We're going to build a roll-away loader for factories that press steel bathtubs. Today two people lift each drawn shell from the line's feeder into the next press, and the factories want hands out of there. Plan on ten a year. A shell is 1,660 x 760 mm over its flange, 335 deep and up to 40 kg. It travels bowl down, long side across, with flat flange from 645 to 795 mm either side of its middle. The feeder brings it in square with the flange 860 mm above the floor, and can follow it 600 mm past our tail end.

The press takes it on two lifter rails 1,370 mm apart, which start 1,025 mm up and climb at 3.6 degrees. While the press is shut, nothing of ours may stand within 480 mm of those rails. When it's open, leave the tub wholly on them. They may come up late, so a tub must be able to wait. Outboard of them the open press is free from 200 mm below the flange to 100 above it. Our own moves may take 8 s per tub. The press must not be able to close on our machine, a stop has to halt and hold it, and a jammed tub must stall it without damage.

Parked, keep it within 3,750 mm long and 2,400 wide, and under 1,200 kg for the tow truck. It rolls in on an uneven floor, then stands on the station's four M24 jack screws, 1,877 mm apart across and 1,980 along. It works inside the line's fence, with the buttons reachable from outside. There's 6 bar air on G1/2 and 460 V. We have machining, gear cutting, sheet work, welding and painting here, and the usual foundries, forges, moulders and component dealers nearby.

## Design

**A gap that has to disappear**

The awkward requirement is the 480 mm in front of the press. It must carry a 40 kg tub while the press is open and be empty when it shuts. A hinged flap would sweep the gap from below, where I don't know what the press has. Sliding the whole track forward would move the tub with it. I choose two fixed tubes under the flange ends, with a rod inside each that runs out.

The tubes are 48 x 4 mm precision steel at 685 mm from the centreline. Their inner edge lies at 661, 16 mm clear of the bowl's rim. They climb at 3.6 degrees like the press's rails. Each rod is 35 mm C45, 2 m long, with 540 mm of travel. With 200 N at its tip, 564 mm from the bronze bush, the moment is 113 N m. At the dowel hole just behind the bush the modulus is about 1,900 mm3, so the stress is about 60 MPa, and even tripled at the hole's edge it stays under C45's yield of 300. The tip sinks about 2.7 mm, 2 mm of it from the rod's bow inside the tube, and play adds a little more.

A 40 x 540 air cylinder under each tube drives the rod through a dowel in a closed slot. The slot weakens the tube: 400 N at the slot's aft end, near the middle of the tube's 1,369 mm span, gives 135 N m and about 33 MPa there, which S235 takes easily.

**Two pushes instead of one**

From where the feeder leaves it, a tub travels 3.4 m. One pusher for the whole way must also reach 600 mm past the track, so its front roller has to trail by that much. Parked behind the tub, that roller is already about 2.6 m aft of the frame's nose. With only 300 mm between rollers the machine passes 3,750 mm.

So each side gets a bar with two dogs 1,700 mm apart and a stroke of 1,800. The tail dogs bring a tub to a waiting place while the nose dogs push the previous tub into the press. Two tubs are aboard, 80 kg in all. The dogs tip 65 degrees to pass under a tub, and their heavy heels right them. Each bar is a channel on four 52 mm cam followers, in small tracks on top of the rail, with bronze slippers to guide it sideways.

When the bars go back, the tub in the waiting place would stay by friction alone. It needs 0.08, which is little margin on oily steel, and if it slid back more than 30 mm it would keep the nose dogs from rising. So a catch stands beside each tube, in the 23 mm between it and the passing dogs. It is a 15 mm plate that tips under the flange as the tub comes, and its heel rights it, as on the dogs. It rises 7 mm above the tube and stops the tub after 22 mm.

**Keeping both sides in step**

Two 1,800 mm cylinders could drive the bars directly, but nothing would tie them together and the tub would skew. A gearmotor would need a torque limiter, where air just stalls; either needs a brake to hold a stop. I use one 100 x 600 air cylinder low in the frame. It pulls two 12B chains, which turn a cross shaft. Sprockets of 45 and 15 teeth step that up to a tail shaft in each rail, and a C2060 chain there pulls the bar. Both the 24-tooth centre sprockets and the 12-tooth rail sprockets move 457.2 mm of chain a turn, so the bars travel exactly three times the ram.

The load is modest. With friction of 0.3, 80 kg of tubs needs 235 N, and the slope adds 49 N. The bars add 35 N, so I allow 400 N with drag. That is 1,200 N at the ram, against 0.55 x 7,854 = 4,320 N at 5.5 bar.

The jam sets the sizes. At full line pressure the ram gives 4,712 N, and one dog can receive a third of it, 1,571 N.

- **Cross shaft:** 4,712 N at 73 mm is 344 N m. On the 35 mm left under the keyways of the 40 mm shaft, that is 41 MPa in torsion. If one centre chain takes all the pull, about 290 N m of bending brings the combined stress to about 100 MPa.
- **12B chains:** 344 N m over 136.5 mm puts 2,520 N in a drive chain, about an eleventh of the 29 kN that breaks it. A centre chain that takes all the pull sees 4,712 N, about a sixth.
- **Tail shaft:** 115 N m in torsion and about 96 N m in bending on a 21 mm core combine to about 150 MPa. C45 yields above 300.

The shafts run in bought, sealed housed bearings. The nose shafts sit in take-up units, each drive chain has a jockey sprocket, and a draw rod tensions the centre chains.

**Steel for ten a year**

At this volume I don't want patterns or dies. The base is mitred 305 mm rolled channel, welded. Each rail is two 178 mm channels with their webs 92 mm apart, which just houses the 159 mm sprocket. Plates are laser cut, bars are sawn and drilled, and milling is mostly for slopes, slots and bearing windows. The 4 mm guide plates get a welded lip and ribs. Wear steel goes only on the dog faces and switch cams. Steel work is painted after welding, with threads and seats masked.

Two bent pipes at the tail receive the bowl's floor and let it down until the flange lies on the tubes. Four tapped feet take the jack screws. The castors are rated at 600 kg, because on an uneven floor one castor may carry a whole side, about half of 1,200 kg.

**Air, wiring and stopping**

Air passes a cock, filter, regulator and lubricator to two valves on the nose of the frame. Screwed steel pipe feeds the ram, and hoses loop up to the bridge cylinders. Both valves spring to a closed centre, so a stop traps the air. Soft-start flow controls keep a vented cylinder from lurching.

The cabinet is 188 mm deep and hangs on the left side, where the fence can close on it and leave the door outside. The 460 V stays on its panel and control runs at 115 V. Conduits run under the left rail to valves and switches. Two safety relays handle the stop circuit and the press's permission to close, which needs the ram home and both rods in.

**Building and servicing it**

Weld and paint the base, then fit castors, idlers, cross shaft and ram. Pipe the valves on the bench and drop them in up to their unions. The rail boxes follow with their shafts and catches, then the bars and chains. Each tube is built up with its rod and cylinder before it is bolted on. Guide plates, horns and cabinet come last. Chains stay open inside the line's fence, and are adjusted by spanner with the cock shut and the trapped air released.

**Against the brief**

- **Tub of 40 kg:** met by the worked loads above.
- **Feeder:** met. The receiving pipes' tips lie 10 mm below the incoming bowl with the castors just off the floor, so the jack screws may lift only a few millimetres more, and the tub's bowed trailing edge ends 558 to 592 mm inside our tail end, against 600.
- **Clear of the shut press:** met. The guide plates are foremost and park on the line, 480 mm from the lifter rails. That leaves nothing to spare, so the machine must not stand nearer.
- **Handover:** met. The rods end 21 mm short of the lifter rails and about 8 mm above them before sag. The tub's trailing edge finishes about 90 mm onto the rails.
- **Room in the press:** met. The bars reach 158 mm below the flange as it lies on the lifter rails, against 200, and the dogs about 54 above it, against 100.
- **Waiting tub:** met. If it slides back, the catches stop it after 22 mm. That leaves 78 mm in front of the nose dogs, which need 70 to rise. On the bridge the nose dogs themselves stand behind it.
- **8 s:** to be tested. Rods out take 1.35 s, the ram 2.4 s each way, and the rods finish 0.6 s after it, 6.75 s in all. The first stroke after venting may take about 7 s by itself, so that cycle would miss. So the operating instructions, still to be written, must have the operator inch the ram and then the rods home before it, and hold each button until the cylinder is full; the first cycle then has air to meter out and takes the same 6.75 s.
- **Size:** met, 3,379 mm long and 2,125 wide, against 3,750 and 2,400.
- **Mass:** about 1,060 kg by estimate, to be weighed, the cabinet's side also by itself, as one castor may carry it all and takes 600.
- **Rolling in:** missed for towing and otherwise to be tested, as the castors' 100 mm steel wheels are small for an uneven floor. If they catch, larger ones need higher corner plates. The tow truck has nothing to hook onto yet: an eye must be added to suit its coupling, which the buyer has to name.
- **Jack screws, air, 460 V and outside buttons:** met, with M24 feet 1,877 by 1,980 mm apart, a G1/2 cock, a 460 V inlet and the buttons on the cabinet's door.
- **Press interlock:** to be tested on the line. Both channels share one ram-home switch and each rod has only one sensor to prove it in, so what a single failure does must be worked out first.
- **Stop and hold:** missed. I expect the ram to run on about 40 mm, so the bars run on 120. There is no brake, so a leak would let it creep. A spring-applied brake on the cross shaft, as the ram's rod has no room for one, and one on each bridge cylinder's rod must grip when a stop cuts the valves, and hold more than full thrust: 344 N m at the shaft and 0.6 x 1,257 = 754 N at each rod. The rod brakes lengthen the bridge cylinders, so the tube brackets behind them have to move aft. After about 50 mm those meet the switches that prove the rods out, which then need another place. The shaft brake's stay and the release of all three have to be worked out too.
- **Jam:** the sections worked above hold. The full stall is to be tested.
- **Ten a year:** met by processes that need no dedicated dies.

**Still to do**

Bring the brakes that "Stop and hold" calls for into the model that follows, which doesn't have them yet. They hold up its release. Add the towing eye too, once the buyer has named the coupling.

design.py (build123d, millimetres) builds the pieces and their assembly, and ends with product, the parts list, where each made piece names the folder of its shop programs. Its other words: bodies: what moves as one, the first standing still; joins: how the copies of a body hold; joints: a tree, each at 0 in the pose drawn; stops: copies that meet at the end of a range; couples: gears, screws, belts and cables; followers: pushed along until they touch; cables: drawn only; order: each copy with the way it comes from, and how far; show: about six seconds of the product at work; prop: only held or worked on; pushed: stays until it is moved on; carries: the load of its use; yearly: how many are made in a year; spec: the ratings, loads, sizes and flows of such a product; drives: what moves each axis; tools: tool points with their payload. Part 1 of 5:

FILE: design.py
"""Air-driven bathtub loader for a press line.

A cylinder on the bed pulls two chains, which turn the cross shaft. That steps up 3:1 to a chain in each sloping
rail, which shuttles a transfer bar with two dogs. The dogs push the tub by its flange along two tubes, and over two
rods, which plain cylinders run out of the tubes to bridge the gap to the press's lifter rails. The line's feeder slides
each tub in square, past the tail dogs. Chains and bars are open: it works inside the line's fence, which closes on the
cabinet's sides so that the buttons face outside, lifted off its castors by the station's four M24 jack screws.
X runs across, Y from the nose member's face to the tail. On the rails, S runs aft and H up from their underside.
"""
import math

from build123d import *


RIGHT, LEFT, AFT, FORE, UP, DOWN = (1, 0, 0), (-1, 0, 0), (0, 1, 0), (0, -1, 0), (0, 0, 1), (0, 0, -1)
SIDES = (-1, 1)
LEAD_IN, SHAFT_CHAMFER, RAMP_CUT, M5_DEPTH, M6_DEPTH = 0.5, 1, 55, 10, 11
ON_BASE = (Align.CENTER, Align.CENTER, Align.MIN)

# Base frame; a section is (width, legs, wall)
# Base, bed and rails are hot-rolled channels of ASTM A6, drawn with one mean wall for the web and the tapered flanges
BASE_X, BASE_L, BASE_Z = 906, 2070, 145
BASE_H, BASE_FLANGE, BASE_WALL = BASE_SECTION = 305, 54, 7
BASE_TOP, BASE_MID, BASE_INSIDE = BASE_Z + BASE_H, BASE_Z + BASE_H / 2, BASE_X - BASE_WALL
MIDDLE_Y, MIDDLE_SECTION, MIDDLE_PLATE = 1048, (152, 49, 6), (155, 180, 6)  # C150 x 12.2
BED_SECTION = 178, 58, 10  # C180 x 22
MIDDLE_TOP = BASE_Z + MIDDLE_SECTION[1]
BED_TOP = MIDDLE_TOP + BED_SECTION[1]
PLATE_T = 10
CORNER_W, CORNER_L = 160, 200
CASTOR_X, CASTOR_Y, CASTOR_HOLES = 815, 120, (60, 80)
CASTOR_Z, CASTOR_TOP_T, WHEEL_D, WHEEL_W, WHEEL_TRAIL = BASE_Z - PLATE_T, 4, 100, 38, 36
CASTOR_TURNS = 125, -25, 155, 270
FOOT_W, FOOT_L, FOOT_H, FOOT_Z, FOOT_GUSSET_H = 65, 90, 55, 107, 90
GUSSET_TOE, GUSSET_TIP = 518, (661, 602)
POST_X, MIDDLE_POST_Y, MIDDLE_POST_SECTION, SHELF_TOP = 725, 1088, (50, 150, 5), 410
STOOL_SECTION, STOOL_L = (76, 102, 9.5), 200  # L102 x 76 x 9.5
NAMEPLATE_W, NAMEPLATE_H, NAMEPLATE_T, NAMEPLATE_HOLES, NAMEPLATE_Z = 290, 118, 2, (272, 100), 300
HORN_BOLT_X, HORN_BOLT_ZS, HORN_GAUGE, HORN_SECTION, HORN_ANGLE_L = 356, (200, 336), 40, (70, 50, 6), 245
HORN_OFF, HORN_LEG, HORN_R, HORN_BEND, HORN_REACH = 32, 190, 75, 75, 325
HORN_D, HORN_WALL = 48.3, 3.7  # 1 1/2 inch pipe, schedule 40

# Rails: two channels back to back, each with a small track channel on top
SLOPE, RAIL_X, RAIL_Z, RAIL_NOSE, RAIL_TAIL = 3.6, 800, 596, -882, 2070
RAIL = Location((0, 0, RAIL_Z), (-SLOPE, 0, 0))
RAIL_L, RAIL_MID = RAIL_TAIL - RAIL_NOSE, (RAIL_NOSE + RAIL_TAIL) / 2
RAIL_H, RAIL_FLANGE, RAIL_WALL = RAIL_SECTION = 178, 56, 8  # C180 x 18.2
RAIL_GAP, AXLE_H = 92, RAIL_H / 2
WEB, RAIL_HALF = RAIL_GAP / 2 + RAIL_WALL, RAIL_GAP / 2 + RAIL_FLANGE
TRACK_H, TRACK_FLANGE, TRACK_WALL = TRACK_SECTION = 65, 50, 5  # cold-formed, as the rollers need parallel flanges; bend radii left off
TRACK_MID, TRACK_TOP, TRACK_CUT = RAIL_H + TRACK_H / 2, RAIL_H + TRACK_H, 30
END_T, TAIL_END_H = 8, 160
SOLE_L, SOLE_BOLT, SOLE_SS = 44, 34, (85, 1092, 2048)
SEAT_W, SEAT_L, SEAT_T, TAIL_SEAT_L = 190, 180, 15, 50
PAD_W, PAD_T, PAD_L, BOLT_HS = 40, 15, RAIL_H - 2 * RAIL_WALL, (28, 150)  # pads stand between the flanges
WINDOW_S, WINDOW_L, WINDOW_H, WINDOW_R, SHAFT_HOLE = -670, 220, 60, 12, 40
TAKE_UP_WAY, TAKE_UP_GROOVE, TAKE_UP_POCKET, TAKE_UP_END = 76, 12, (36, 52), 62  # HCT205
TAKE_UP_RACE_L, TAKE_UP_LONG, COLLAR_D, COLLAR_W = 44.4, 26.9, 38.1, 13.5  # its inner ring and eccentric collar
TAKE_UP_OFF, TAKE_UP_ROD_L = 23, 170
WAY_T, WAY_L, WAY_PLAY, LUG_S, LUG_T, LUG_H = 10, 194, 0.6, -520, 12, 150
WAY_H = (RAIL_H - TAKE_UP_WAY) / 2 - RAIL_WALL - WAY_PLAY
STRIP_W, STRIP_H, STRIP_S, STRIP_L, TIE_SS = 10, 25, 740, 2040, (-200, 700, 1640)
SKID_H, SKID_L = 8, 180  # under the chains' slack runs

# Guide plates
GUIDE_T, GUIDE_H, GUIDE_NOSE, GUIDE_KNEE, GUIDE_BROW = 4, 435, -895, 243, -713
NOTCH_S, NOTCH_H, GUIDE_SCREW_S = -370, 160, -790
GUIDE_BOLT_SS = [-330 + 510 * k for k in range(5)]
LIP, RIB_W, RIB_T = 25, 40, 6
LIP_SECTION = LIP, LIP, 3
RIB_SS, RIB_L = [*GUIDE_BOLT_SS, RAIL_TAIL - RIB_W / 2], GUIDE_H - LIP - TRACK_TOP - 4
GUIDE_NAMEPLATE = 620, 222
GUIDE_CORNERS = (GUIDE_NOSE, NOTCH_H), (NOTCH_S, NOTCH_H), (NOTCH_S, 0), (RAIL_TAIL, 0), (RAIL_TAIL, GUIDE_H), (GUIDE_BROW, GUIDE_H), (GUIDE_NOSE, GUIDE_KNEE)
GUIDE_BOLTS = [(s, h) for s in GUIDE_BOLT_SS for h in BOLT_HS]

# Chains: pitch, roller, width between the plates, plate height, plate thickness
CHAIN_12B = 19.05, 12.07, 11.68, 16.1, 1.8  # ISO 606 12B-1
CHAIN_2060 = 38.1, 11.91, 12.7, 17.4, 2.4  # ANSI C2060
CENTRE_TEETH, WHEEL_TEETH, PINION_TEETH, RAIL_TEETH = 24, 45, 15, 12
CENTRE_RUN, RAIL_RUN, DRIVE_LINKS, DRIVE_CENTRES = 85, 67, 62, 287
CENTRE_CHAIN_X = 130
DRIVE_CHAIN_X, RAIL_CHAIN_X = 772, 804  # side by side on a tail shaft, with room for their pins' ends and connecting links
TOOTH_W, HUB_L = 11, 45
PINION_L = RAIL_CHAIN_X - DRIVE_CHAIN_X
JOCKEY_TEETH, JOCKEY_Y, JOCKEY_Z, JOCKEY_RACE = 15, 1960, 445, (24, 16.2, 18.3)  # tensions a drive chain; its race: outside, bore, width
JOCKEY_SLOT_Y, JOCKEY_SLOT_L, JOCKEY_SLOT_W, JOCKEY_ARM_W, JOCKEY_ROOT = 1946, 40, 17, 42, (335, 420)
JOCKEY_BOLT_L = 65  # a thin nut on it clamps the race, and keeps the chain off the arm

# Pillow block UCP208
PILLOW_H = 49.2  # shaft height
PILLOW_L = 184  # length of the foot
PILLOW_A = 54  # width of the foot
PILLOW_E = 137  # bolt spacing
PILLOW_HOLE = 17  # bolt slot width
PILLOW_SLOT = 21  # bolt slot length
PILLOW_G = 18  # foot thickness at the bolts
PILLOW_TOP = 98  # height in all
PILLOW_BODY = 35  # width of the housing round the bearing
PILLOW_SEAT = 80  # ball seat of the insert
PILLOW_B = 49.2  # inner ring's length
PILLOW_SHORT = 19  # inner ring from the middle to its short end
PILLOW_BO = 21  # insert's outer ring width
PILLOW_RIM = 51.8  # inner ring's outside
PILLOW_GRUB = 8  # two grub screws, 120 degrees apart
PILLOW_END = 8  # grub screws from the long end

# Oval flanged bearing unit UCFL205
FLANGE_A = 130  # length of the flange
FLANGE_W = 68  # width of the flange
FLANGE_E = 99  # bolt spacing
FLANGE_HOLE = 16  # bolt hole
FLANGE_G = 14  # flange thickness
FLANGE_HUB = 27  # height of the housing
FLANGE_I = 16  # height of the bearing's middle
FLANGE_SEAT = 52  # ball seat of the insert
FLANGE_B = 34.1  # inner ring's length
FLANGE_SHORT = 14.3  # inner ring from the middle to its short end
FLANGE_BO = 17  # insert's outer ring width
FLANGE_RIM = 33.7  # inner ring's outside
FLANGE_GRUB = 6  # two grub screws, 120 degrees apart
FLANGE_END = 5  # grub screws from the long end

# Sintered bush of a dog
PIVOT_BORE = 12  # shaft diameter
PIVOT_OD = 16  # outside diameter, and its H7 seat
PIVOT_OVER = 0.04  # oversize of the bush, s7
PIVOT_L = 20  # length
PIVOT_CH = 0.4  # chamfers

# Pressure gauge
GAUGE_D = 62  # outside diameter of the case
GAUGE_DEPTH = 27.5  # depth of the case
GAUGE_TD = 13.16  # thread diameter
GAUGE_PITCH = 1.337  # thread pitch
GAUGE_TL = 13  # length of the stud with its tip
GAUGE_TIP = 2  # length of the tip that centres the washer
GAUGE_TIPD = 5  # diameter of the tip
GAUGE_SW = 14  # across the spanner flats
GAUGE_NECK = 8  # from the thread's shoulder to the back of the case
GAUGE_REST = 135  # pointer at zero, anticlockwise from the top

# Shafts and bearings
CROSS_D, CROSS_L, STUB_D, STUB_L, NOSE_SHAFT_L, TAIL_SHAFT_S = 40, 1690, 25, 184, 208, 1905
CROSS_KEY, STUB_KEY = (12, 8, 45, 5), (8, 7, 70, 4)  # DIN 6885 A: width, height, length, depth in the shaft
PILLOW_XS, PILLOW_SEAT_TS = (-824, -62, 62, 824), (STOOL_SECTION[2], BED_SECTION[2], BED_SECTION[2], STOOL_SECTION[2])
PILLOW_GRUB_Z, FLANGE_GRUB_Z, COLLAR_GRUB_Z = PILLOW_B - PILLOW_SHORT - PILLOW_END, FLANGE_B - FLANGE_SHORT - FLANGE_END, TAKE_UP_LONG - FLANGE_END
GRUB_TURNS, SHAFT_PLAY = [Rot(0, 0, 60 * e) for e in SIDES], 0.02
CROSS_Z = BED_TOP + PILLOW_H
TAIL_SHAFT = (RAIL * Pos(0, TAIL_SHAFT_S, AXLE_H)).position
DRIVE_ANGLE = math.degrees(math.asin((TAIL_SHAFT.Z - CROSS_Z) / DRIVE_CENTRES))
CROSS_Y = TAIL_SHAFT.Y - DRIVE_CENTRES * math.cos(math.radians(DRIVE_ANGLE))
IDLER_Y, NOSE_SHAFT_S = CROSS_Y - CENTRE_RUN * CHAIN_12B[0], TAIL_SHAFT_S - RAIL_RUN * CHAIN_2060[0]
HUB_MID = (HUB_L - TOOTH_W) / 2
CROSS_KEY_XS = [e * x for x in (CENTRE_CHAIN_X + HUB_MID, DRIVE_CHAIN_X - HUB_MID) for e in SIDES]
STUB_KEY_AT = DRIVE_CHAIN_X + (PINION_L + HUB_L - TOOTH_W) / 2 - RAIL_X
IDLER_D, IDLER_RACE_W, JOURNAL_L, AXLE_THREAD = 48, 16, 15.5, 17
IDLER_SHOULDER = CENTRE_CHAIN_X - IDLER_RACE_W / 2
AXLE_END = IDLER_SHOULDER + JOURNAL_L
AXLE_PROFILE = [(STUB_D - 2 * SHAFT_CHAMFER, 0), (STUB_D, -SHAFT_CHAMFER), (STUB_D, -JOURNAL_L), (32, -JOURNAL_L), (32, -JOURNAL_L - 1), (IDLER_D, -JOURNAL_L - 9)]  # diameter, from the end
IDLER_FOOT, IDLER_BOLTS, IDLER_SLOT, IDLER_CHEEK_X = (170, 130, 10), (70, 76), 22, 70
DRAW_ROD_L, DRAW_THREAD, DRAW_LUG, DRAW_LUG_Y = 120, 19, (60, 20, 70), 76  # the draw rod tensions the centre chains

# Cylinders
HEAD_L, PORT_DEPTH = 40, 11
G_HALF, G_QUARTER = (20.96, 1.814), (13.16, 1.337)  # ISO 228 G1/2 and G1/4
RAM_BORE, RAM_BARREL, RAM_ROD, RAM_STROKE, RAM_SQUARE, RAM_L, RAM_REACH, RAM_THREAD_L = 100, 107, 25, 600, 114, 708, 70, 40
BRIDGE_BORE, BRIDGE_BARREL, BRIDGE_ROD, BRIDGE_STROKE, BRIDGE_SQUARE, BRIDGE_L, BRIDGE_REACH, BRIDGE_THREAD_L = 40, 45, 16, 540, 52, 640, 66, 24
RAM_TIES, BRIDGE_TIES = (87, 10), (38, 6)  # tie rods: spacing, diameter
RAM_GLAND, BRIDGE_GLAND, BRIDGE_PORT = (50, 20), (28, 12), 35
RAM_Y, RISER, RAM_BOLT_X, RAM_LUG_T = 970, 50, 72, 12
RAM_Z, RAM_PORT_YS = BED_TOP + RISER + RAM_SQUARE / 2, (RAM_Y + HEAD_L / 2, RAM_Y + RAM_L - HEAD_L / 2)

# Crosshead
CROSSHEAD_W, CROSSHEAD_L, CROSSHEAD_H, CROSSHEAD_Y, CROSSHEAD_Z = 320, 60, 50, 897, 365
CROSSHEAD_BACK, CROSSHEAD_UNDER, CROSSHEAD_TOP = CROSSHEAD_Y + CROSSHEAD_L / 2, CROSSHEAD_Z - CROSSHEAD_H / 2, CROSSHEAD_Z + CROSSHEAD_H / 2
CROSSHEAD_HOLE, CROSSHEAD_HOLE_X, CHAIN_WINDOW = 14, 80, (26, 20, 5)
LEDGE_X, LEDGE_L, LEDGE_R = 94, 38, 9  # the chains' attachment links are screwed to these ledges
TAB_Y = CROSSHEAD_BACK - LEDGE_L / 2
SHOE_W, SHOE_L, SHOE_SCREW_X, SHOE_THREAD, SHOE_PLAY, SLIDE_PLAY = 90, 25, 30, 18, 0.5, 0.1  # the shoe stops the crosshead drooping and twisting
SHOE_Y, SHOE_H = CROSSHEAD_BACK - SHOE_L / 2, CROSSHEAD_UNDER - BED_TOP - SHOE_PLAY
CAM_Y, CAM_L, CAM_T, CAM_TOP, CAM_RISE, CAM_ANGLE = 905, 60, 10, 392, 20, 30  # a cam's flat begins at CAM_Y, and is longer than the ram needs to halt
CENTRE_TAB_H, CENTRE_TAB_HOLE = 13.5, 19  # 12B-1 K-1 attachment
RAIL_TAB_H, RAIL_TAB_HOLE, RAIL_TAB_PITCH = 14.7, 42.9 / 2, 14.3  # C2060 K-2 attachment

# Limit switches
SWITCH_X, SWITCH_Z, SWITCH_BAR_SECTION, SWITCH_BAR_LS, STAY_Y = 205, 335, (50, 25, 6), (960, 790), 770
SWITCH_FOOT, SWITCH_HOLES, SWITCH_GLAND = 10, ((0, -60), (0, 34)), (0, -52, 28)
SWITCH_BODY, SWITCH_BODY_Y, SWITCH_HEAD, SWITCH_NECK, SWITCH_H, SWITCH_BOSS = (40, 64, 42), -8, 44, 36, 76, 50
LEVER_Z, LEVER_L, LEVER_OFF, LEVER_T, LEVER_SHAFT, LEVER_ROLLER = 60, 38, 27, 6, 10, 22
WAIT_LEVER_L = 76  # meets the cam early by as much as the ram runs on after its valve has closed
LEVER_LIFT, WAIT_LEVER_TOP = [math.degrees(math.asin((CAM_TOP + LEVER_ROLLER / 2 - SWITCH_Z - LEVER_Z) / length)) for length in (LEVER_L, WAIT_LEVER_L)]
WAIT_LEVER_DROOP = LEVER_LIFT - WAIT_LEVER_TOP  # it is clamped on its shaft so that it turns as far as the short ones
RAM_CLEAR, RAM_WAIT, TRIP_EARLY = 187, 352, 5  # the ram's travel at which the dogs are clear of the bridge, and at which a tub waits on the bridge
# Home, wait, out and clear: the side, the ram's travel at which a cam's flat arrives under a short lever, and whether the lever points aft
RAM_SWITCHES = [(-1, TRIP_EARLY - CAM_L, 1), (-1, RAM_WAIT, 1), (-1, RAM_STROKE - TRIP_EARLY, -1), (1, RAM_CLEAR, 1)]
LEVERS_UP = LEVER_LIFT, 0, 0, 0
TUB_SWITCH_H, TUB_SWITCH_HEAD_H, TUB_SWITCH_HOLES, TUB_SWITCH_GLAND = 44, 32, ((0, -92), (0, 24)), (0, -84, 28)
SKI_HEEL, SKI_TIP = 60, -20  # aft of a tub switch's shaft; the tip lies ahead of it, so that the lever trails under the tub
TAIL_SWITCH_S, TAIL_SWITCH_OFF, HANGER_SECTION, HANGER_S, HANGER_L = 2420, 39, (45, 60, 6), 2345, 220
SENSOR_D, SENSOR_L, SENSOR_GAP, SENSOR_LEAD = 12, 70, 3, 6  # inductive switches
ROD_SENSOR_SS = 665, 1145  # a bridge rod's tail has passed the first when it is out, and covers the second when it is in
TUB_SENSOR_X, TUB_SENSOR_S, SENSOR_LUG, SENSOR_LUG_OFF = 717, 1185, (50, 25, 6), 14  # under the front edge of a tub that has cleared the tail dogs

# Transfer bars and dogs
BAR_W, BAR_H, BAR_WALL = BAR_SECTION = 90, 50, 6
BAR_NOSE, BAR_TAIL, BAR_TOP = 275, 2090, 235
BAR_MID, BAR_UNDER = (BAR_NOSE + BAR_TAIL) / 2, BAR_TOP - BAR_H
ROLLER_D, ROLLER_STUD, ROLLER_SHANK, ROLLER_SS = 52, 41, 20, (1020, 1980)  # KR52
ROLLER_H = RAIL_H + TRACK_WALL + SLIDE_PLAY + ROLLER_D / 2
BAR_BLOCK = BAR_W - 2 * BAR_WALL, 80, BAR_H - BAR_WALL
SLIPPER_W, SLIPPER_L, SLIPPER_T, SLIPPER_RELIEF, SLIPPER_SCREWS, ANCHOR_S = 34, 76, 6, (20, 24), (62, 52), 1540
SLIPPER_PLAY, SLIPPER_SLOT = 0.5, (6, 7)  # each slipper is set by feeler to its track's greased edge; slot: travel, width
SLIPPER_X = RAIL_HALF - TRACK_FLANGE - SLIPPER_PLAY - SLIPPER_W / 2
DOG_SS, DOG_X, PIVOT_H, DOG_TIP = (335, 2035), 780, 290, 65
PAWL_HEEL, CHEEK_T, PIVOT_SHOULDER, PIVOT_END, PIVOT_HOLE = 82, 8, 40, 56, PIVOT_BORE + 0.1
CHEEK_GAP = PIVOT_SHOULDER - 2 * CHEEK_T  # the nut seats on the shoulder, and can't pinch the pawl
PUSHER_W, PUSHER_H, PUSHER_T, PUSHER_X, PUSHER_FACE, PUSHER_UP = 66, 70, 5, 765, 15, 72

# Carrying tubes and bridge rods
TUBE_D, TUBE_WALL = 48, 4  # precision tube EN 10305-1 +N, ordered by its bore of 40 +-0.2
TUBE_X, TUBE_H, TUBE_NOSE, TUBE_TAIL, PLUG_T = 685, 333, -833, 2370, 5
TUBE_SEAM = 2005  # butt-welded over the tail bracket, as one length is too long for the slotting table
TUBE_MID, TUBE_UNDER, TUBE_TOP = (TUBE_NOSE + TUBE_SEAM) / 2, TUBE_H - TUBE_D / 2, TUBE_H + TUBE_D / 2
BRACKET_T, BRACKET_W, BRACKET_SS, BRACKET_RIB_W = 8, 80, (-843, 568, TUBE_SEAM), 24
RAIL_FACE = RAIL_X - RAIL_HALF
BRACKET_FACE = RAIL_FACE - BRACKET_T
NOSE_T, NOSE_FOOT_T, NOSE_SEAT_H, NOSE_BLEND = 25, 15, TRACK_TOP + 2, 60  # a nose bracket's plate, its foot, the height of its seat on the rail, and the radius in its edges
NECK_S, NECK_W, NECK_T, NECK_TAPER, NECK_TOP = -801, 64, 13, 10, 322
NECK_FRONT, NECK_BACK = (195, 265), (180, 235)  # heights between which its edges lean aft
NOSE_FACE = RAIL_FACE - NOSE_FOOT_T
BRACKET_H, NECK_H = [TUBE_H - math.sqrt((TUBE_D / 2) ** 2 - (x - TUBE_X) ** 2) for x in (BRACKET_FACE, NOSE_FACE + NOSE_T - NECK_T)]
BRIDGE_H, BRIDGE_THREAD, CAP_BOLTS = 273, 12, [(e * BRIDGE_TIES[0] / 2, f * BRIDGE_TIES[0] / 2) for f in SIDES for e in SIDES]
HANGER_BOLTS = CAP_BOLTS[:2]
HANGER_PIN_D, HANGER_PIN_L, HANGER_PIN_THREAD = 6, 16, 9.5  # the cylinder's head floats lengthwise in its hanger
CATCH_X, CATCH_S, CATCH_H, CATCH_T, CATCH_TIP = 721.5, 282, 268, 15, 15  # a catch's pivot, between a tube and the passing pushers
CATCH_FACE, CATCH_HEEL, CATCH_RISE, CATCH_LUG = 45, 85, 7, 40
BRIDGE_CAP_S = BRACKET_SS[1] - BRACKET_W / 2 - BRACKET_T
BRIDGE_S = BRIDGE_CAP_S - BRIDGE_L
BRIDGE_PORTS = (BRIDGE_S + HEAD_L / 2, AFT), (BRIDGE_CAP_S - HEAD_L / 2, FORE)
DRIVER_D, DRIVER_L, DRIVER_OFF, DRIVER_THREAD, DRIVER_CHAMFER = 32, 48, 52, 16, 2
DOWEL_D, DOWEL_L, DOWEL_AT, DOWEL_UNDER = 12, 80, 35, 13
DOWEL_SEAT, DOWEL_LEAD = DOWEL_D - 0.02, 2.5
DOWEL_S = BRIDGE_S - DRIVER_OFF - DOWEL_AT
SLOT_W, SLOT_L, SLOT_S = 14, BRIDGE_STROKE + 20, DOWEL_S - BRIDGE_STROKE / 2
ROD_D, ROD_L, ROD_TIP, ROD_THREAD, ROD_HOLE = 35, 2000, -826, 18, DOWEL_D + 0.03
ROD_S, WEDGE_L, WEDGE_ANGLE = ROD_TIP + ROD_L / 2, 25, 30
BUSH_D, BUSH_L, BUSH_S, BUSH_SCREW_S, RIDER_D, RIDER_T = 39.7, 45, -802, -765, 39, 12
BUSH_BORE, RIDER_BORE = ROD_D + 0.3, 10.5
NIPPLE_L, THROTTLE_L, TAIL_NECK, BARB_L = 100, 74, 22, 45
THROTTLE_H = BRIDGE_H - BRIDGE_PORT - NIPPLE_L + 2 * (PORT_DEPTH - 1)

# Air pipes; a point is the middle of a fitting, and a pipe ends SOCKET short of it
PIPE_D, PIPE_WALL, PIPE_THREAD, PIPE_THREAD_L = 17.2, 2.3, (16.66, 1.337), 12  # EN 10255 DN 10, ISO 7 R3/8
FITTING_D, FITTING_BEAD, FITTING_BORE, FITTING_L, BEND_R, SOCKET, SOCKET_FLOOR = 22, 26, 13, 25, 12, 15, 13  # malleable iron, EN 10242
STUB, SHORT, DROP, FEED, RISE, BRANCH, CROSSING = 60, 90, 145, 170, 215, 245, 660
VALVE_XS, VALVE_Y, VALVE_PORT, VALVE_PITCH = (-425, -165), 100, 26, 50
VALVE_PORTS = (-1, 0), (1, 0), (1, 1)  # side and row: the supply, then the outlets
VALVE_EARS, VALVE_EAR_T = ((-53, 54), (53, -28)), 8
VALVE_PLATE_W, VALVE_PLATE_L, VALVE_PLATE_X = 410, 118, sum(VALVE_XS) / 2
VALVE_PLATE_Y, VALVE_GLAND, PORT_Z = BASE_FLANGE + VALVE_PLATE_L / 2, (-48, 30, 106), BASE_TOP + 16
SUPPLY_XS, (RAM_OUT_X, BRIDGE_OUT_X) = [x - VALVE_PORT - STUB for x in VALVE_XS], [x + VALVE_PORT for x in VALVE_XS]
OUTLET_YS, AIR_SET_Y, LOW_Z = (VALVE_Y, VALVE_Y + VALVE_PITCH), VALVE_Y - DROP, PORT_Z - SHORT - DROP
FLOW_X, FLOW_Z = RAM_OUT_X + SHORT + RISE, LOW_Z + RISE
TEE_X, TEE_Z = BRIDGE_OUT_X + STUB + SHORT, PORT_Z - STUB
PIPE_STAY_XS, PIPE_STAY_W, PIPE_STAY_L, CLEAT_L, CLEAT_Y = [TEE_X + e * 560 for e in SIDES], 30, 160, 76, sum(OUTLET_YS) / 2
AIR_UNIT_L, GAUGE_OFF, AIR_BRACKET_HOLES = 78, 48, ((-37, -46), (-37, -72))
AIR_OUT_X, REDUCER_HEAD = SUPPLY_XS[0] - STUB - SHORT, 8
AIR_UNIT_XS = [AIR_OUT_X + FITTING_L - REDUCER_HEAD - AIR_UNIT_L * (k + 0.5) for k in range(4)]
RAM_RUNS = [[(FLOW_X, port, FLOW_Z), *[(RAM_OUT_X + leg, v, z) for v, z in ((port, FLOW_Z), (port, LOW_Z), (y + leg, LOW_Z), (y + leg, LOW_Z + union), (y + leg, PORT_Z), (y, PORT_Z))], (RAM_OUT_X, y, PORT_Z)]
            for port, y, leg, union in zip(RAM_PORT_YS[::-1], OUTLET_YS, (SHORT, STUB), (DROP, SHORT))]
BRIDGE_RUNS = [[[(TEE_X, y, TEE_Z), *[(x, y, PORT_Z) for x in (TEE_X, TEE_X - union, BRIDGE_OUT_X)]], *[[(TEE_X, y, TEE_Z), (TEE_X + e * CROSSING, y, TEE_Z)] for e in SIDES]]
               for y, union in zip(OUTLET_YS, (STUB, SHORT))]
SUPPLY_TEE = SUPPLY_XS[0], AIR_SET_Y, PORT_Z
SUPPLY_LEGS = [[(x, AIR_SET_Y, PORT_Z), (x, VALVE_Y, PORT_Z), (x + STUB, VALVE_Y, PORT_Z)] for x in SUPPLY_XS]
SUPPLY_RUNS = [[SUPPLY_TEE, *[(x, AIR_SET_Y, PORT_Z) for x in (AIR_OUT_X + SHORT, AIR_OUT_X)]], SUPPLY_LEGS[0], [SUPPLY_TEE, (SUPPLY_XS[0] + FEED, AIR_SET_Y, PORT_Z), *SUPPLY_LEGS[1]]]
RUNS = [*RAM_RUNS, *BRIDGE_RUNS[0], *BRIDGE_RUNS[1], *SUPPLY_RUNS]
SPANS = [span for run in RUNS for span in zip(run, run[1:])]
MEETINGS = [points for run in RUNS for points in zip(run, run[1:], run[2:])]
UNIONS = [(a, b, c) for a, b, c in MEETINGS if math.isclose(math.dist(a, b) + math.dist(b, c), math.dist(a, c))]
CORNERS = [points for points in MEETINGS if points not in UNIONS]
HOSE_ENDS = [(TEE_X + e * CROSSING, y, TEE_Z) for e in SIDES for y in OUTLET_YS]
CAP_RUN, HEAD_RUN = [run[2][1] - run[3][1] for run in RAM_RUNS]
PIPES = {STUB: "Stub pipe", SHORT: "Short pipe", BRANCH: "Branch pipe", RISE: "Rise pipe", DROP: "Drop pipe",
         FEED: "Feed pipe", CROSSING: "Cross pipe", CAP_RUN: "Cap pipe", HEAD_RUN: "Head pipe"}

# Control cabinet; its own x runs to the nose, y up and z out through the door
CABINET_W, CABINET_H, CABINET_D, CABINET_T, CABINET_Y, CABINET_Z = 500, 500, 188, 1.5, 380, 735
OPENING, GUTTER_H, SEAL_W, SEAL_T, DOOR_INSET, DOOR_T, DOOR_RIM = 450, 13, 10, 8, 3, 2, 18
PANEL, PANEL_T, CABINET_BOLTS = 440, 5, (260, 400)
UPRIGHT_W, UPRIGHT_T, UPRIGHT_L, UPRIGHT_Z, UPRIGHT_BOLT_ZS = 50, 25, 740, 590, (250, 390)
CABINET = Plane((-BASE_X - UPRIGHT_T, CABINET_Y, CABINET_Z), FORE, LEFT).location
GLANDS = [(35 * (2.5 - k), 0) for k in range(6)] + [(35 * k, -55) for k in (-1, 0, 1, -2, 2)]
GLAND_Z, GLAND_L, GLAND_STUD, GLAND_NUT_T, INLET_X, SOCKET_XS = 115, 22, 6.5, 3.5, 185, (-145, -195)
FLOOR_HOLES = [*GLANDS, *[(x, 0) for x in (INLET_X, *SOCKET_XS)]]
BUTTONS, BUTTON_HOLE, HANDLE_AT, DOOR_NAMEPLATE = [(-180, 160 - 50 * k) for k in range(7)], 22.5, (160, 110), (40, -110)
LEGEND_W, LEGEND_H, LEGEND_T, LEGEND_UP = 40, 46, 1, 7
HINGE_YS, KNUCKLE_D, KNUCKLE_L, HINGE_PIN, DOOR_SWING = (-170, 170), 10, 20, 5, 110
HINGE_X, HINGE_Z = -(CABINET_W + HINGE_PIN) / 2, 175
LATCH_X, LATCH_GRIP, LATCH_CAM, LATCH_CAM_W, LATCH_CAM_T, LATCH_RAMP = 195, 22, 45, 22, 4, (8, 3)
SHELL_D = CABINET_D - LATCH_GRIP + CABINET_T
ISOLATOR, FUSES, TRANSFORMER, RELAY, SAFETY_RELAY, TERMINALS = (64, 80, 70), (40, 80, 60), (100, 90, 90), (55, 70, 85), (45, 87, 121), (260, 36, 40)
FUSES_AT, TRANSFORMER_AT, TIMER_AT, TERMINALS_AT = (95, 110), (10, 110), (115, -35), (-25, -150)
RELAYS_AT, SAFETY_RELAYS_AT = [(-165 + 70 * k, -35) for k in range(4)], [(-125, 110), (-75, 110)]
COUPLING_BAR, COUPLING_PLAY, COUPLING_MOUTH, COUPLING_L = 6, 0.6, 14, 12  # the isolator's shaft in its handle
GEAR_FOOT, GEAR_EAR, WELD_STUD_L, STUD_COLLAR, TAG_L = 1.5, 7, 12, 1, 22
SWITCHGEAR = [(HANDLE_AT, ISOLATOR), (FUSES_AT, FUSES), (TRANSFORMER_AT, TRANSFORMER), *[(spot, SAFETY_RELAY) for spot in SAFETY_RELAYS_AT],
              *[(spot, RELAY) for spot in (*RELAYS_AT, TIMER_AT)], (TERMINALS_AT, TERMINALS)]
GEAR_SCREWS = [(x, y + e * (size[1] / 2 + GEAR_EAR)) for (x, y), size in SWITCHGEAR for e in SIDES]
BOX_XS, BOX_Z, BOX, BOX_HUB, BOX_FOOT, BOX_SCREWS = (-833, 773), 440, (48, 100, 45), 28, 9.5, ((-12, -60), (12, -60))
CONDUIT_D, CLIP_X, CLIP_OFF = 14, 380, 15
LOOM_D, LOOM_OFF, LOOM_Y = 16, 17, 205
CLIP_Z = BOX_Z - BOX_HUB + CLIP_OFF

# Tub as it leaves the draw press; a level of the bowl is (from x, to x, width, corner radius)
TUB_S, TUB_L, TUB_W, TUB_DEPTH, TUB_T, TUB_DRAW_IN = 1540, 1660, 760, 335, 1.8, 35
TUB_MOUTH, TUB_FLOOR, TUB_FLOOR_R, TUB_RIM_R = (-610, 625, 520, 170), (-580, 510, 450, 150), 95, 20

# Screws: thread: (across the head, its height)
HEXAGON = {6: (10, 4), 8: (13, 5.3), 10: (16, 6.4), 14: (21, 8.8), 16: (24, 10)}
PAN_HEADS = {3: (5.6, 2.4), 4: (8, 3.1)}
NUTS = {6: (10, 5.2), 10: (16, 8.4), 12: (18, 10.8), 14: (21, 12.8), 16: (24, 14.8)}
THIN_NUTS = {12: (18, 6), 16: (24, 8), 20: (30, 10), 22: (28, 6)}
WASHERS = {6: (6.4, 12, 1.6), 10: (10.5, 20, 2), 14: (15, 28, 2.5), 16: (17, 30, 3)}
END_WASHER, THRUST_WASHER = (10.5, 30, 2.5), (12.1, 18, 1.5)


# ---------------------------------------------------------------- places

def at(origin, z=UP, x=None):
    """A piece at origin, with its z and x pointing these ways."""
    return Plane(origin, x or (AFT if abs(z[0]) > 0.5 else RIGHT), z).location


def lay(middle, legs, along=AFT):
    """A length of section, with its legs pointing this way."""
    return Plane(middle, legs, Vector(legs).cross(Vector(along))).location


def across(origin, e=1):
    """A plate that stands across the rails; e = -1 turns it over for the left side."""
    return at(origin, (0, -e, 0), (e, 0, 0))


def out(e):
    return e, 0, 0


def way(a, b):
    return tuple((Vector(b) - Vector(a)).normalized())


def point(place, *spot):
    return list((place * Pos(*spot)).position)


def heading(place, direction):
    return list(Vector(point(place, *direction)) - place.position)


def grid(size, middle=(0, 0)):
    return [(middle[0] + i * size[0] / 2, middle[1] + j * size[1] / 2) for i in SIDES for j in SIDES]


def under_rail(y, depth):
    """Height above the floor, at y, of the plane that lies depth under the rails."""
    return RAIL_Z - y * math.tan(math.radians(SLOPE)) - depth / math.cos(math.radians(SLOPE))


def pitch_radius(chain, teeth):
    return chain[0] / 2 / math.sin(math.pi / teeth)


def chain_way(chain, wheels):
    """The runs of a chain that goes clockwise round wheels of (centre, teeth); teeth count negative for a wheel outside the loop.
    For each wheel: the heading of the run that leaves it, that run in pitches, and the wrap on the next wheel in pitches."""
    runs, later = [], wheels[1:] + wheels[:1]
    for (a, m), (b, n) in zip(wheels, later):
        step = b - a
        lean = math.asin((pitch_radius(chain, m) - pitch_radius(chain, n)) / step.length)
        runs.append((math.degrees(math.atan2(step.Y, step.X) - lean), step.length * math.cos(lean) / chain[0]))
    return [(here, run, (here - there) % math.copysign(360, n) * n / 360) for (here, run), (there, _), (_, n) in zip(runs, runs[1:] + runs[:1], later)]


def spans(length):
    return [span for span in SPANS if math.isclose(math.dist(*span), length)]


def pipe_places(length):
    return [at((Vector(a) + Vector(b)) / 2, way(a, b)) for a, b in spans(length)]


NOSE_POST_L = under_rail(0, PLATE_T + SEAT_T) - BASE_TOP
MIDDLE_POST_L = under_rail(MIDDLE_POST_Y, PLATE_T + SEAT_T) - SHELF_TOP
TAIL_SEAT_Y = BASE_L - TAIL_SEAT_L / 2
TAIL_SEAT_T = under_rail(TAIL_SEAT_Y, PLATE_T) - BASE_TOP
TAIL_MEMBER, TAIL_SCREWS = lay((0, BASE_L, BASE_MID), FORE, RIGHT), [RAIL * Pos(e * SOLE_BOLT, SOLE_SS[2], 0) for e in SIDES]
LEDGE_TOP = CROSS_Z + pitch_radius(CHAIN_12B, CENTRE_TEETH) - CENTRE_TAB_H
RAIL_CHAIN_H = AXLE_H + pitch_radius(CHAIN_2060, RAIL_TEETH)
STRIP_TOP = RAIL_CHAIN_H - CHAIN_2060[1] / 2 - SLIDE_PLAY
ANCHOR_UNDER = RAIL_CHAIN_H + RAIL_TAB_H
JOCKEY_ARM_OFF = JOCKEY_RACE[2] / 2 + THIN_NUTS[16][1] + WASHERS[16][2]

# Timing: the cross shaft's keys point up, and the drive chain sets the tail shafts' keys and the jockeys' teeth from there
DRIVE_WHEELS = [(Vector(CROSS_Y, CROSS_Z), WHEEL_TEETH), (Vector(TAIL_SHAFT.Y, TAIL_SHAFT.Z), PINION_TEETH), (Vector(JOCKEY_Y, JOCKEY_Z), -JOCKEY_TEETH)]
(UP_HEADING, UP_RUN, PINION_WRAP), (DOWN_HEADING, DOWN_RUN, _), _ = chain_way(CHAIN_12B, DRIVE_WHEELS)
DRIVE_LEAD = UP_HEADING * WHEEL_TEETH / 360 % 1
STUB_TURN = (UP_HEADING + SLOPE + (UP_RUN - DRIVE_LEAD) * 360 / PINION_TEETH) % (360 / PINION_TEETH)
JOCKEY_TURN = DOWN_HEADING - 90 + (DRIVE_LEAD - UP_RUN - PINION_WRAP - DOWN_RUN) * 360 / JOCKEY_TEETH
RAIL_LEAD = -STUB_TURN * RAIL_TEETH / 360 % 1
STUB_KEY_WAY = tuple(Vector(UP).rotate(Axis.X, STUB_TURN))

CASTORS = [Pos(e * CASTOR_X, y, CASTOR_Z) for e in SIDES for y in (CASTOR_Y, BASE_L - CASTOR_Y)]
FORKS = [place * Rot(0, 0, turn) for place, turn in zip(CASTORS, CASTOR_TURNS)]
HANGER_H = TUBE_UNDER - HANGER_SECTION[0]
HANGER_XS = [e * TUBE_X - HANGER_SECTION[2] / 2 for e in SIDES]
SWITCHES = [Pos(e * SWITCH_X, CAM_Y - trip - f * LEVER_L, SWITCH_Z) for e, trip, f in RAM_SWITCHES]
LEVERS = [place * Pos(0, 0, LEVER_Z) * Rot(f * up, 0, 0) * at((0, 0, 0), out(-e), (0, f, 0)) for place, (e, _, f), up in zip(SWITCHES, RAM_SWITCHES, LEVERS_UP)]
TUB_SWITCHES = [RAIL * Pos(x + TAIL_SWITCH_OFF, TAIL_SWITCH_S, HANGER_H + HANGER_SECTION[2]) for x in HANGER_XS]
VALVES = [Pos(x, VALVE_Y, BASE_TOP) for x in VALVE_XS]
CLIPS = [across((e * CLIP_X, BASE_L, CLIP_Z), -1) for e in SIDES]
BOXES = [across((x, BASE_L, BOX_Z), -1) for x in BOX_XS]


# ---------------------------------------------------------------- features

def channel(width, legs, wall):
    with BuildSketch(mode=Mode.PRIVATE) as section:
        Rectangle(width, legs, align=(Align.CENTER, Align.MIN))
        with Locations((0, wall)):
            Rectangle(width - 2 * wall, legs, align=(Align.CENTER, Align.MIN), mode=Mode.SUBTRACT)
    return section.sketch


def angle(width, legs, wall):
    return outline((0, 0), (width, 0), (width, wall), (wall, wall), (wall, legs), (0, legs))


def flat(width, height, radius=0):
    with BuildSketch(mode=Mode.PRIVATE) as section:
        Rectangle(width, height)
        if radius:
            fillet(section.vertices(), radius)
    return section.sketch


def ring(outside, bore=0):
    with BuildSketch(mode=Mode.PRIVATE) as section:
        Circle(outside / 2)
        if bore:
            Circle(bore / 2, mode=Mode.SUBTRACT)
    return section.sketch


def hexagon(flats):
    with BuildSketch(mode=Mode.PRIVATE) as section:
        RegularPolygon(flats / 2, 6, major_radius=False)
    return section.sketch


def outline(*corners):
    with BuildSketch(mode=Mode.PRIVATE) as section:
        with BuildLine():
            Polyline(*corners, close=True)
        make_face()
    return section.sketch


def prism(section, start, end, place=Location()):
    """The section, run along z of place from start to end."""
    with BuildPart(mode=Mode.PRIVATE) as body:
        extrude(section.moved(Pos(0, 0, start)), amount=end - start, dir=UP)
    return body.part.moved(place)


def rod(d, start, end, place=Location()):
    return prism(ring(d), start, end, place)


def holes(d, start, end, places):
    return [rod(d, start, end, place) for place in places]


def blind_thread(d, pitch, depth, place):
    """A tapped hole down from place, drilled three pitches deeper."""
    core, floor = (d - pitch) / 2, -depth - 3 * pitch
    return turned((0, 0), (d / 2, 0), (d / 2, -depth), (core, -depth), (core, floor), (0, floor - 0.6 * core)).moved(place)


def turned(*profile):
    """A round body about z, from the corners (radius, z) of its half section."""
    with BuildPart(mode=Mode.PRIVATE) as body:
        revolve(Plane.XZ * outline(*profile), Axis.Z)
    return body.part


def sleeve(outside, bore, length, lead_in=LEAD_IN):
    with BuildPart() as body:
        extrude(ring(outside, bore), amount=length)
        chamfer(body.edges().filter_by(GeomType.CIRCLE), lead_in)
    return body.part


def beam(section, length, *drilled):
    """A sawn length along y, legs toward +x. drilled: (diameter, [(y, z), ...]) through the web."""
    with BuildPart() as body:
        extrude(Plane.ZX * section, amount=length / 2, both=True)
        for d, spots in drilled:
            with Locations(*[at((0, y, z), LEFT) for y, z in spots]):
                Hole(d / 2)
    return body.part


def plate(section, thickness, *drilled):
    """A flat piece about z = 0. drilled: (diameter, [(x, y), ...])."""
    with BuildPart() as body:
        extrude(section, amount=thickness / 2, both=True)
        for d, spots in drilled:
            with Locations(*spots):
                Hole(d / 2)
    return body.part


def base_member(length, *drilled):
    """A side of the base frame, mitred at both ends."""
    with BuildPart() as member:
        add(beam(channel(*BASE_SECTION), length, *drilled))
        for e in SIDES:
            split(bisect_by=Plane((0, e * length / 2, 0), z_dir=(1, e, 0)), keep=Keep.BOTTOM)
    return member.part


def chain_strip(height, length):
    """A strip for a chain's rollers, sawn to a ramp at both ends."""
    with BuildPart() as strip:
        add(beam(flat(height, STRIP_W), length + 2 * height))
        for e in SIDES:
            split(bisect_by=Plane((0, e * length / 2, 0), z_dir=Vector(0, e, 0).rotate(Axis.X, e * RAMP_CUT)), keep=Keep.BOTTOM)
    return strip.part


def post(section, height):
    """An upright length, its top sawn to the rails' slope."""
    with BuildPart() as body:
        extrude(section, amount=2 * height)
        split(bisect_by=Plane(Location((0, 0, height), (-SLOPE, 0, 0))), keep=Keep.BOTTOM)
    return body.part


def keyway(key, shaft_d, z):
    """The pocket for a key, toward +x of a shaft along z."""
    width, _, length, depth = key
    with BuildPart(mode=Mode.PRIVATE) as pocket:
        with BuildSketch(Plane((shaft_d / 2 - depth, 0, z), UP, RIGHT)):
            SlotOverall(length, width)
        extrude(amount=depth + 1)
    return pocket.part


# ---------------------------------------------------------------- base frame

def make_nose_member():
    air_set = [(-AIR_UNIT_XS[1] - x, PORT_Z + z - BASE_MID) for x, z in AIR_BRACKET_HOLES]
    return base_member(2 * BASE_X, (3, grid(NAMEPLATE_HOLES, (0, NAMEPLATE_Z - BASE_MID))), (8, air_set))


def make_tail_member():
    horns = [(e * HORN_BOLT_X, z - BASE_MID) for e in SIDES for z in HORN_BOLT_ZS]
    boxes = [(x + u, BOX_Z + v - BASE_MID) for x in BOX_XS for u, v in BOX_SCREWS]
    conduit = [(BOX_XS[0], BOX_Z - BOX_HUB - BASE_MID)]
    clips = [(e * CLIP_X, CLIP_Z - BASE_MID) for e in SIDES]
    with BuildPart() as member:
        add(base_member(2 * BASE_X, (3, grid(NAMEPLATE_HOLES, (0, NAMEPLATE_Z - BASE_MID))), (4, clips), (11, horns), (6, boxes), (20, conduit)))
        add(holes(12, -BASE_FLANGE, 0, [TAIL_MEMBER.inverse() * Pos(e * RAIL_X, 0) * screw for e in SIDES for screw in TAIL_SCREWS]), mode=Mode.SUBTRACT)
    return member.part


def make_side_member():
    return base_member(BASE_L)


def make_cabinet_member():
    return base_member(BASE_L, (11, [(CABINET_Y + (e * CABINET_BOLTS[0] - BASE_L) / 2, z - BASE_MID) for e in SIDES for z in UPRIGHT_BOLT_ZS]))


def make_middle_member():
    return beam(channel(*MIDDLE_SECTION), 2 * (BASE_X - BASE_FLANGE))


def make_middle_plate():
    return plate(flat(*MIDDLE_PLATE[:2], 3), MIDDLE_PLATE[2])


def make_bed():
    blocks = grid((PILLOW_E, 2 * PILLOW_XS[2]), (CROSS_Y - BASE_L / 2, 0))
    idler = grid(IDLER_BOLTS[::-1], (IDLER_Y - BASE_L / 2, 0))
    return beam(channel(*BED_SECTION), BASE_L - 2 * BASE_WALL, (15.5, blocks), (10, idler))


def make_bearing_stool():
    with BuildPart() as stool:
        add(beam(angle(*STOOL_SECTION), STOOL_L))
        with Locations(*[(BASE_INSIDE - PILLOW_XS[3], e * PILLOW_E / 2) for e in SIDES]):
            Hole(15.5 / 2)
    return stool.part


def make_cylinder_riser():
    return beam(flat(HEAD_L, RISER), BED_SECTION[0], (12, [(e * RAM_BOLT_X, 0) for e in SIDES]))


def make_nose_post():
    return post(channel(*RAIL_SECTION), NOSE_POST_L)


def make_shelf():
    return beam(channel(*MIDDLE_SECTION), BASE_INSIDE - POST_X)


def make_middle_post():
    width, length, wall = MIDDLE_POST_SECTION
    return post(flat(width, length, 2 * wall) - flat(width - 2 * wall, length - 2 * wall, wall), MIDDLE_POST_L)


def make_seat():
    return plate(flat(SEAT_W, SEAT_L, 5), SEAT_T, (12, [(e * SOLE_BOLT, 0) for e in SIDES]))


def make_tail_seat():
    with BuildPart() as seat:
        add(post(flat(SEAT_W, TAIL_SEAT_L), TAIL_SEAT_T))
        with Locations(*[Pos(0, -TAIL_SEAT_Y, -BASE_TOP) * screw for screw in TAIL_SCREWS]):
            Hole(12 / 2)
    return seat.part


def make_gusset():
    tip_x, tip_z = GUSSET_TIP[0] - POST_X, GUSSET_TIP[1] - BASE_TOP
    back = RAIL_X - RAIL_HALF - 4 - POST_X
    return plate(outline((GUSSET_TOE - POST_X, 0), (0, 0), (0, NOSE_POST_L - 6), (back, NOSE_POST_L - 6), (back, tip_z), (tip_x, tip_z), (GUSSET_TOE - POST_X, 5)), PLATE_T)


def make_corner_plate():
    return plate(flat(CORNER_W, CORNER_L, 3), PLATE_T, (8, grid(CASTOR_HOLES, (CASTOR_X - BASE_X + CORNER_W / 2, CASTOR_Y - CORNER_L / 2))))


def make_foot():
    return plate(flat(FOOT_W, FOOT_L), FOOT_H, (24, [(0, 0)]))  # M24, for a jack screw at the press


def make_foot_gusset():
    return plate(outline((0, 0), (FOOT_W, 0), (FOOT_W, 6), (6, FOOT_GUSSET_H), (0, FOOT_GUSSET_H)), PLATE_T)


def make_valve_plate():
    return plate(flat(VALVE_PLATE_W, VALVE_PLATE_L, 5), PLATE_T, (8, [(x + u - VALVE_PLATE_X, VALVE_Y + v - VALVE_PLATE_Y) for x in VALVE_XS for u, v in VALVE_EARS]))

def switch_bar(e):
    length = SWITCH_BAR_LS[e > 0]
    screws = [(place.position.Y + v - BASE_WALL - length / 2, 0) for place in SWITCHES if e * place.position.X > 0 for _, v in SWITCH_HOLES]
    return beam(channel(*SWITCH_BAR_SECTION), length, (6, screws))


def make_switch_bar():
    return switch_bar(-1)


def make_short_switch_bar():
    return switch_bar(1)


def make_switch_stay():
    """Stands on the bed's side, and reaches out between the centre chain's runs."""
    edge, top, half = BED_SECTION[0] / 2 - SWITCH_X, SWITCH_Z - SWITCH_BAR_SECTION[1] - BED_TOP, SWITCH_BAR_SECTION[0] / 2
    return plate(outline((edge, -40), (edge + 20, -40), (edge + 20, -8), (edge + 55, -4), (half, top - 25), (half, top), (-half - 20, top), (edge, 14)), PLATE_T)


def make_pipe_stay():
    return beam(flat(PIPE_STAY_W, PLATE_T), PIPE_STAY_L, (6, [(CLEAT_Y - BASE_WALL - PIPE_STAY_L / 2, 0)]))


def make_pipe_cleat():
    return beam(flat(PIPE_STAY_W, PLATE_T), CLEAT_L, (6.6, [(0, 0)]))


def make_nameplate():
    return plate(flat(NAMEPLATE_W, NAMEPLATE_H, 4), NAMEPLATE_T, (3.6, grid(NAMEPLATE_HOLES)))


def make_horn():
    with BuildPart() as horn:
        with BuildLine(mode=Mode.PRIVATE) as path:
            leg = Line((0, 0), (0, HORN_LEG))
            knee = JernArc(leg @ 1, leg % 1, HORN_R, -HORN_BEND)
            Line(knee @ 1, knee @ 1 + (knee % 1) * HORN_REACH)
        sweep(ring(HORN_D, HORN_D - 2 * HORN_WALL), Plane.YZ * path.wire())
    return horn.part


def make_horn_angle():
    return beam(angle(*HORN_SECTION), HORN_ANGLE_L, (11, [(BASE_Z + HORN_ANGLE_L / 2 - z, HORN_GAUGE) for z in HORN_BOLT_ZS]))


# ---------------------------------------------------------------- rails and guide plates

def make_rail_channel():
    shaft = TAIL_SHAFT_S - RAIL_MID
    with BuildPart() as rail:
        add(beam(channel(*RAIL_SECTION), RAIL_L, (SHAFT_HOLE, [(shaft, 0)]), (14, [(shaft, e * FLANGE_E / 2) for e in SIDES])))
        with BuildSketch(Plane.YZ):
            with Locations((WINDOW_S - RAIL_MID, 0)):
                RectangleRounded(WINDOW_L, WINDOW_H, WINDOW_R)
        extrude(amount=RAIL_WALL, mode=Mode.SUBTRACT)
    return rail.part


def make_track():
    return beam(channel(*TRACK_SECTION), RAIL_L, (6, [(GUIDE_SCREW_S - RAIL_MID, 0)]))


def make_inner_track():
    """Sawn back behind the nose bracket's edge; both ends are alike, so that it serves either rail."""
    with BuildPart() as track:
        add(beam(channel(*TRACK_SECTION), RAIL_L))
        for e in SIDES:
            split(bisect_by=Plane((0, e * RAIL_L / 2, -TRACK_H / 2), z_dir=Vector(0, e, 0).rotate(Axis.X, e * TRACK_CUT)), keep=Keep.BOTTOM)
    return track.part


def make_sole():
    return plate(flat(2 * RAIL_HALF - 16, SOLE_L, 3), PLATE_T, (14, [(e * SOLE_BOLT, 0) for e in SIDES]))


def make_nose_plate():
    return plate(flat(RAIL_GAP, RAIL_H), END_T)


def make_tail_plate():
    return plate(flat(RAIL_GAP, TAIL_END_H), END_T)


def make_pad():
    return beam(flat(PAD_W, PAD_T), PAD_L, (10, [(h - AXLE_H, 0) for h in BOLT_HS]))


def make_take_up_way():
    return plate(flat(WAY_L, WAY_H), WAY_T)


def make_take_up_lug():
    return plate(flat(2 * TAKE_UP_OFF, LUG_H), LUG_T, (17.5, [(0, 0)]))


def make_carry_strip():
    return chain_strip(STRIP_H, STRIP_L)


def make_skid():
    return chain_strip(SKID_H, SKID_L)


def make_tie():
    return beam(flat(STRIP_H, STRIP_W), RAIL_GAP)


def make_guide_plate():
    return plate(outline(*GUIDE_CORNERS), GUIDE_T, (12, GUIDE_BOLTS), (7, [(GUIDE_SCREW_S, TRACK_MID)]), (3, grid(NAMEPLATE_HOLES, GUIDE_NAMEPLATE)))


def make_guide_lip():
    return beam(angle(*LIP_SECTION), RAIL_TAIL - GUIDE_BROW)  # a welded angle for a fold longer than the brake


def make_guide_rib():
    return beam(flat(RIB_W, RIB_T), RIB_L)


# ---------------------------------------------------------------- ram and shafts

def make_crosshead():
    """A flat bar across the piston rod; each chain runs through a window in its front, to a ledge behind it."""
    ledge, axis = LEDGE_TOP - CROSSHEAD_Z, RAM_Z - CROSSHEAD_Z
    with BuildPart() as head:
        Box(CROSSHEAD_W, CROSSHEAD_L, CROSSHEAD_H)
        with BuildSketch(Plane.XY.offset(ledge)):
            with Locations(*[(e * CROSSHEAD_W / 2, CROSSHEAD_L / 2) for e in SIDES]):
                RectangleRounded(CROSSHEAD_W - 2 * LEDGE_X, 2 * LEDGE_L, LEDGE_R)
        extrude(amount=CROSSHEAD_H, mode=Mode.SUBTRACT)
        with BuildSketch(Plane.XZ):
            with Locations(*[(e * CENTRE_CHAIN_X, ledge + CENTRE_TAB_H) for e in SIDES]):
                RectangleRounded(*CHAIN_WINDOW)
        extrude(amount=CROSSHEAD_L, mode=Mode.SUBTRACT)
        with Locations(at((0, 0, axis), AFT)):
            Hole(20 / 2)
        with Locations(*[at((e * CROSSHEAD_HOLE_X, 0, axis), AFT) for e in SIDES]):
            Hole(CROSSHEAD_HOLE / 2)
        with Locations(*[(e * SHOE_SCREW_X, SHOE_Y - CROSSHEAD_Y) for e in SIDES]):
            Hole(9 / 2)
        with Locations(*[(e * CENTRE_CHAIN_X + f * CENTRE_TAB_HOLE, TAB_Y - CROSSHEAD_Y) for e in SIDES for f in SIDES]):
            Hole(6 / 2)
    return head.part


def make_shoe():
    with BuildPart() as shoe:
        add(prism(flat(SHOE_W, SHOE_L), -SHOE_H, 0))
        add([blind_thread(8, 1.25, SHOE_THREAD, Pos(e * SHOE_SCREW_X, 0)) for e in SIDES], mode=Mode.SUBTRACT)
    return shoe.part


def make_trip_cam():
    """Stands on an end of the crosshead, and lifts the switches' rollers from either side."""
    ramp, low = CAM_RISE / math.tan(math.radians(CAM_ANGLE)), CROSSHEAD_UNDER - CAM_TOP
    with BuildSketch() as cam:
        add(outline((-ramp, low), (CROSSHEAD_BACK - CAM_Y, low), (CAM_L + ramp, -2 * CAM_RISE), (CAM_L + ramp, -CAM_RISE), (CAM_L, 0), (0, 0), (-ramp, -CAM_RISE)))
        fillet(cam.vertices().group_by(Axis.Y)[-1], 10)
    return plate(cam.sketch, CAM_T)


def make_jockey_arm():
    """Stands on the tail member's web; the jockey's bolt clamps anywhere along its slot."""
    half, end, web = JOCKEY_ARM_W / 2, (JOCKEY_SLOT_L + JOCKEY_ARM_W) / 2, BASE_L - BASE_WALL - JOCKEY_SLOT_Y
    low, high = [z - JOCKEY_Z for z in JOCKEY_ROOT]
    with BuildSketch() as arm:
        add(outline((-end, -half), (web, low), (web, high), (end + 10, high), (end, half), (-end, half)))
        fillet(arm.vertices().group_by(Axis.X)[0], 10)
        SlotCenterToCenter(JOCKEY_SLOT_L, JOCKEY_SLOT_W, mode=Mode.SUBTRACT)
    return plate(arm.sketch, PLATE_T)


def make_cross_shaft():
    with BuildPart() as shaft:
        Cylinder((CROSS_D - SHAFT_PLAY) / 2, CROSS_L)
        chamfer(shaft.edges().filter_by(GeomType.CIRCLE), LEAD_IN)
        add([keyway(CROSS_KEY, CROSS_D, x) for x in CROSS_KEY_XS], mode=Mode.SUBTRACT)
    return shaft.part


def stub_shaft(length):
    with BuildPart() as shaft:
        Cylinder((STUB_D - SHAFT_PLAY) / 2, length)
        chamfer(shaft.edges().filter_by(GeomType.CIRCLE), SHAFT_CHAMFER)
    return shaft.part


def make_nose_shaft():
    return stub_shaft(NOSE_SHAFT_L)


def make_tail_shaft():
    with BuildPart() as shaft:
        add(stub_shaft(STUB_L))
        add(keyway(STUB_KEY, STUB_D, STUB_KEY_AT), mode=Mode.SUBTRACT)
    return shaft.part


def make_idler_axle():
    half = [(0, AXLE_END), *[(d / 2, AXLE_END + z) for d, z in AXLE_PROFILE]]
    with BuildPart() as axle:
        add(turned(*half, *[(r, -z) for r, z in half[::-1]]))
        add([blind_thread(10, 1.5, AXLE_THREAD, at((0, 0, e * AXLE_END), (0, 0, e))) for e in SIDES], mode=Mode.SUBTRACT)
        add(blind_thread(12, 1.75, DRAW_THREAD, at((-IDLER_D / 2, 0, 0), LEFT)), mode=Mode.SUBTRACT)
    return axle.part


def make_idler_foot():
    with BuildPart() as foot:
        with BuildSketch():
            RectangleRounded(*IDLER_FOOT[:2], 5)
            with Locations(*grid(IDLER_BOLTS)):
                SlotCenterToCenter(IDLER_SLOT, 11, rotation=90, mode=Mode.SUBTRACT)  # the foot slides to tension the chains
        extrude(amount=IDLER_FOOT[2] / 2, both=True)
    return foot.part


def make_draw_lug():
    with BuildPart() as lug:
        Box(*DRAW_LUG, align=ON_BASE)
        with Locations(at((0, 0, PILLOW_H), AFT)):
            Hole(14 / 2)
    return lug.part


def make_idler_cheek():
    low = IDLER_FOOT[2] - PILLOW_H
    return plate(outline((-45, low), (45, low), (32, -8), (-32, -8)) - ring(IDLER_D), PLATE_T)
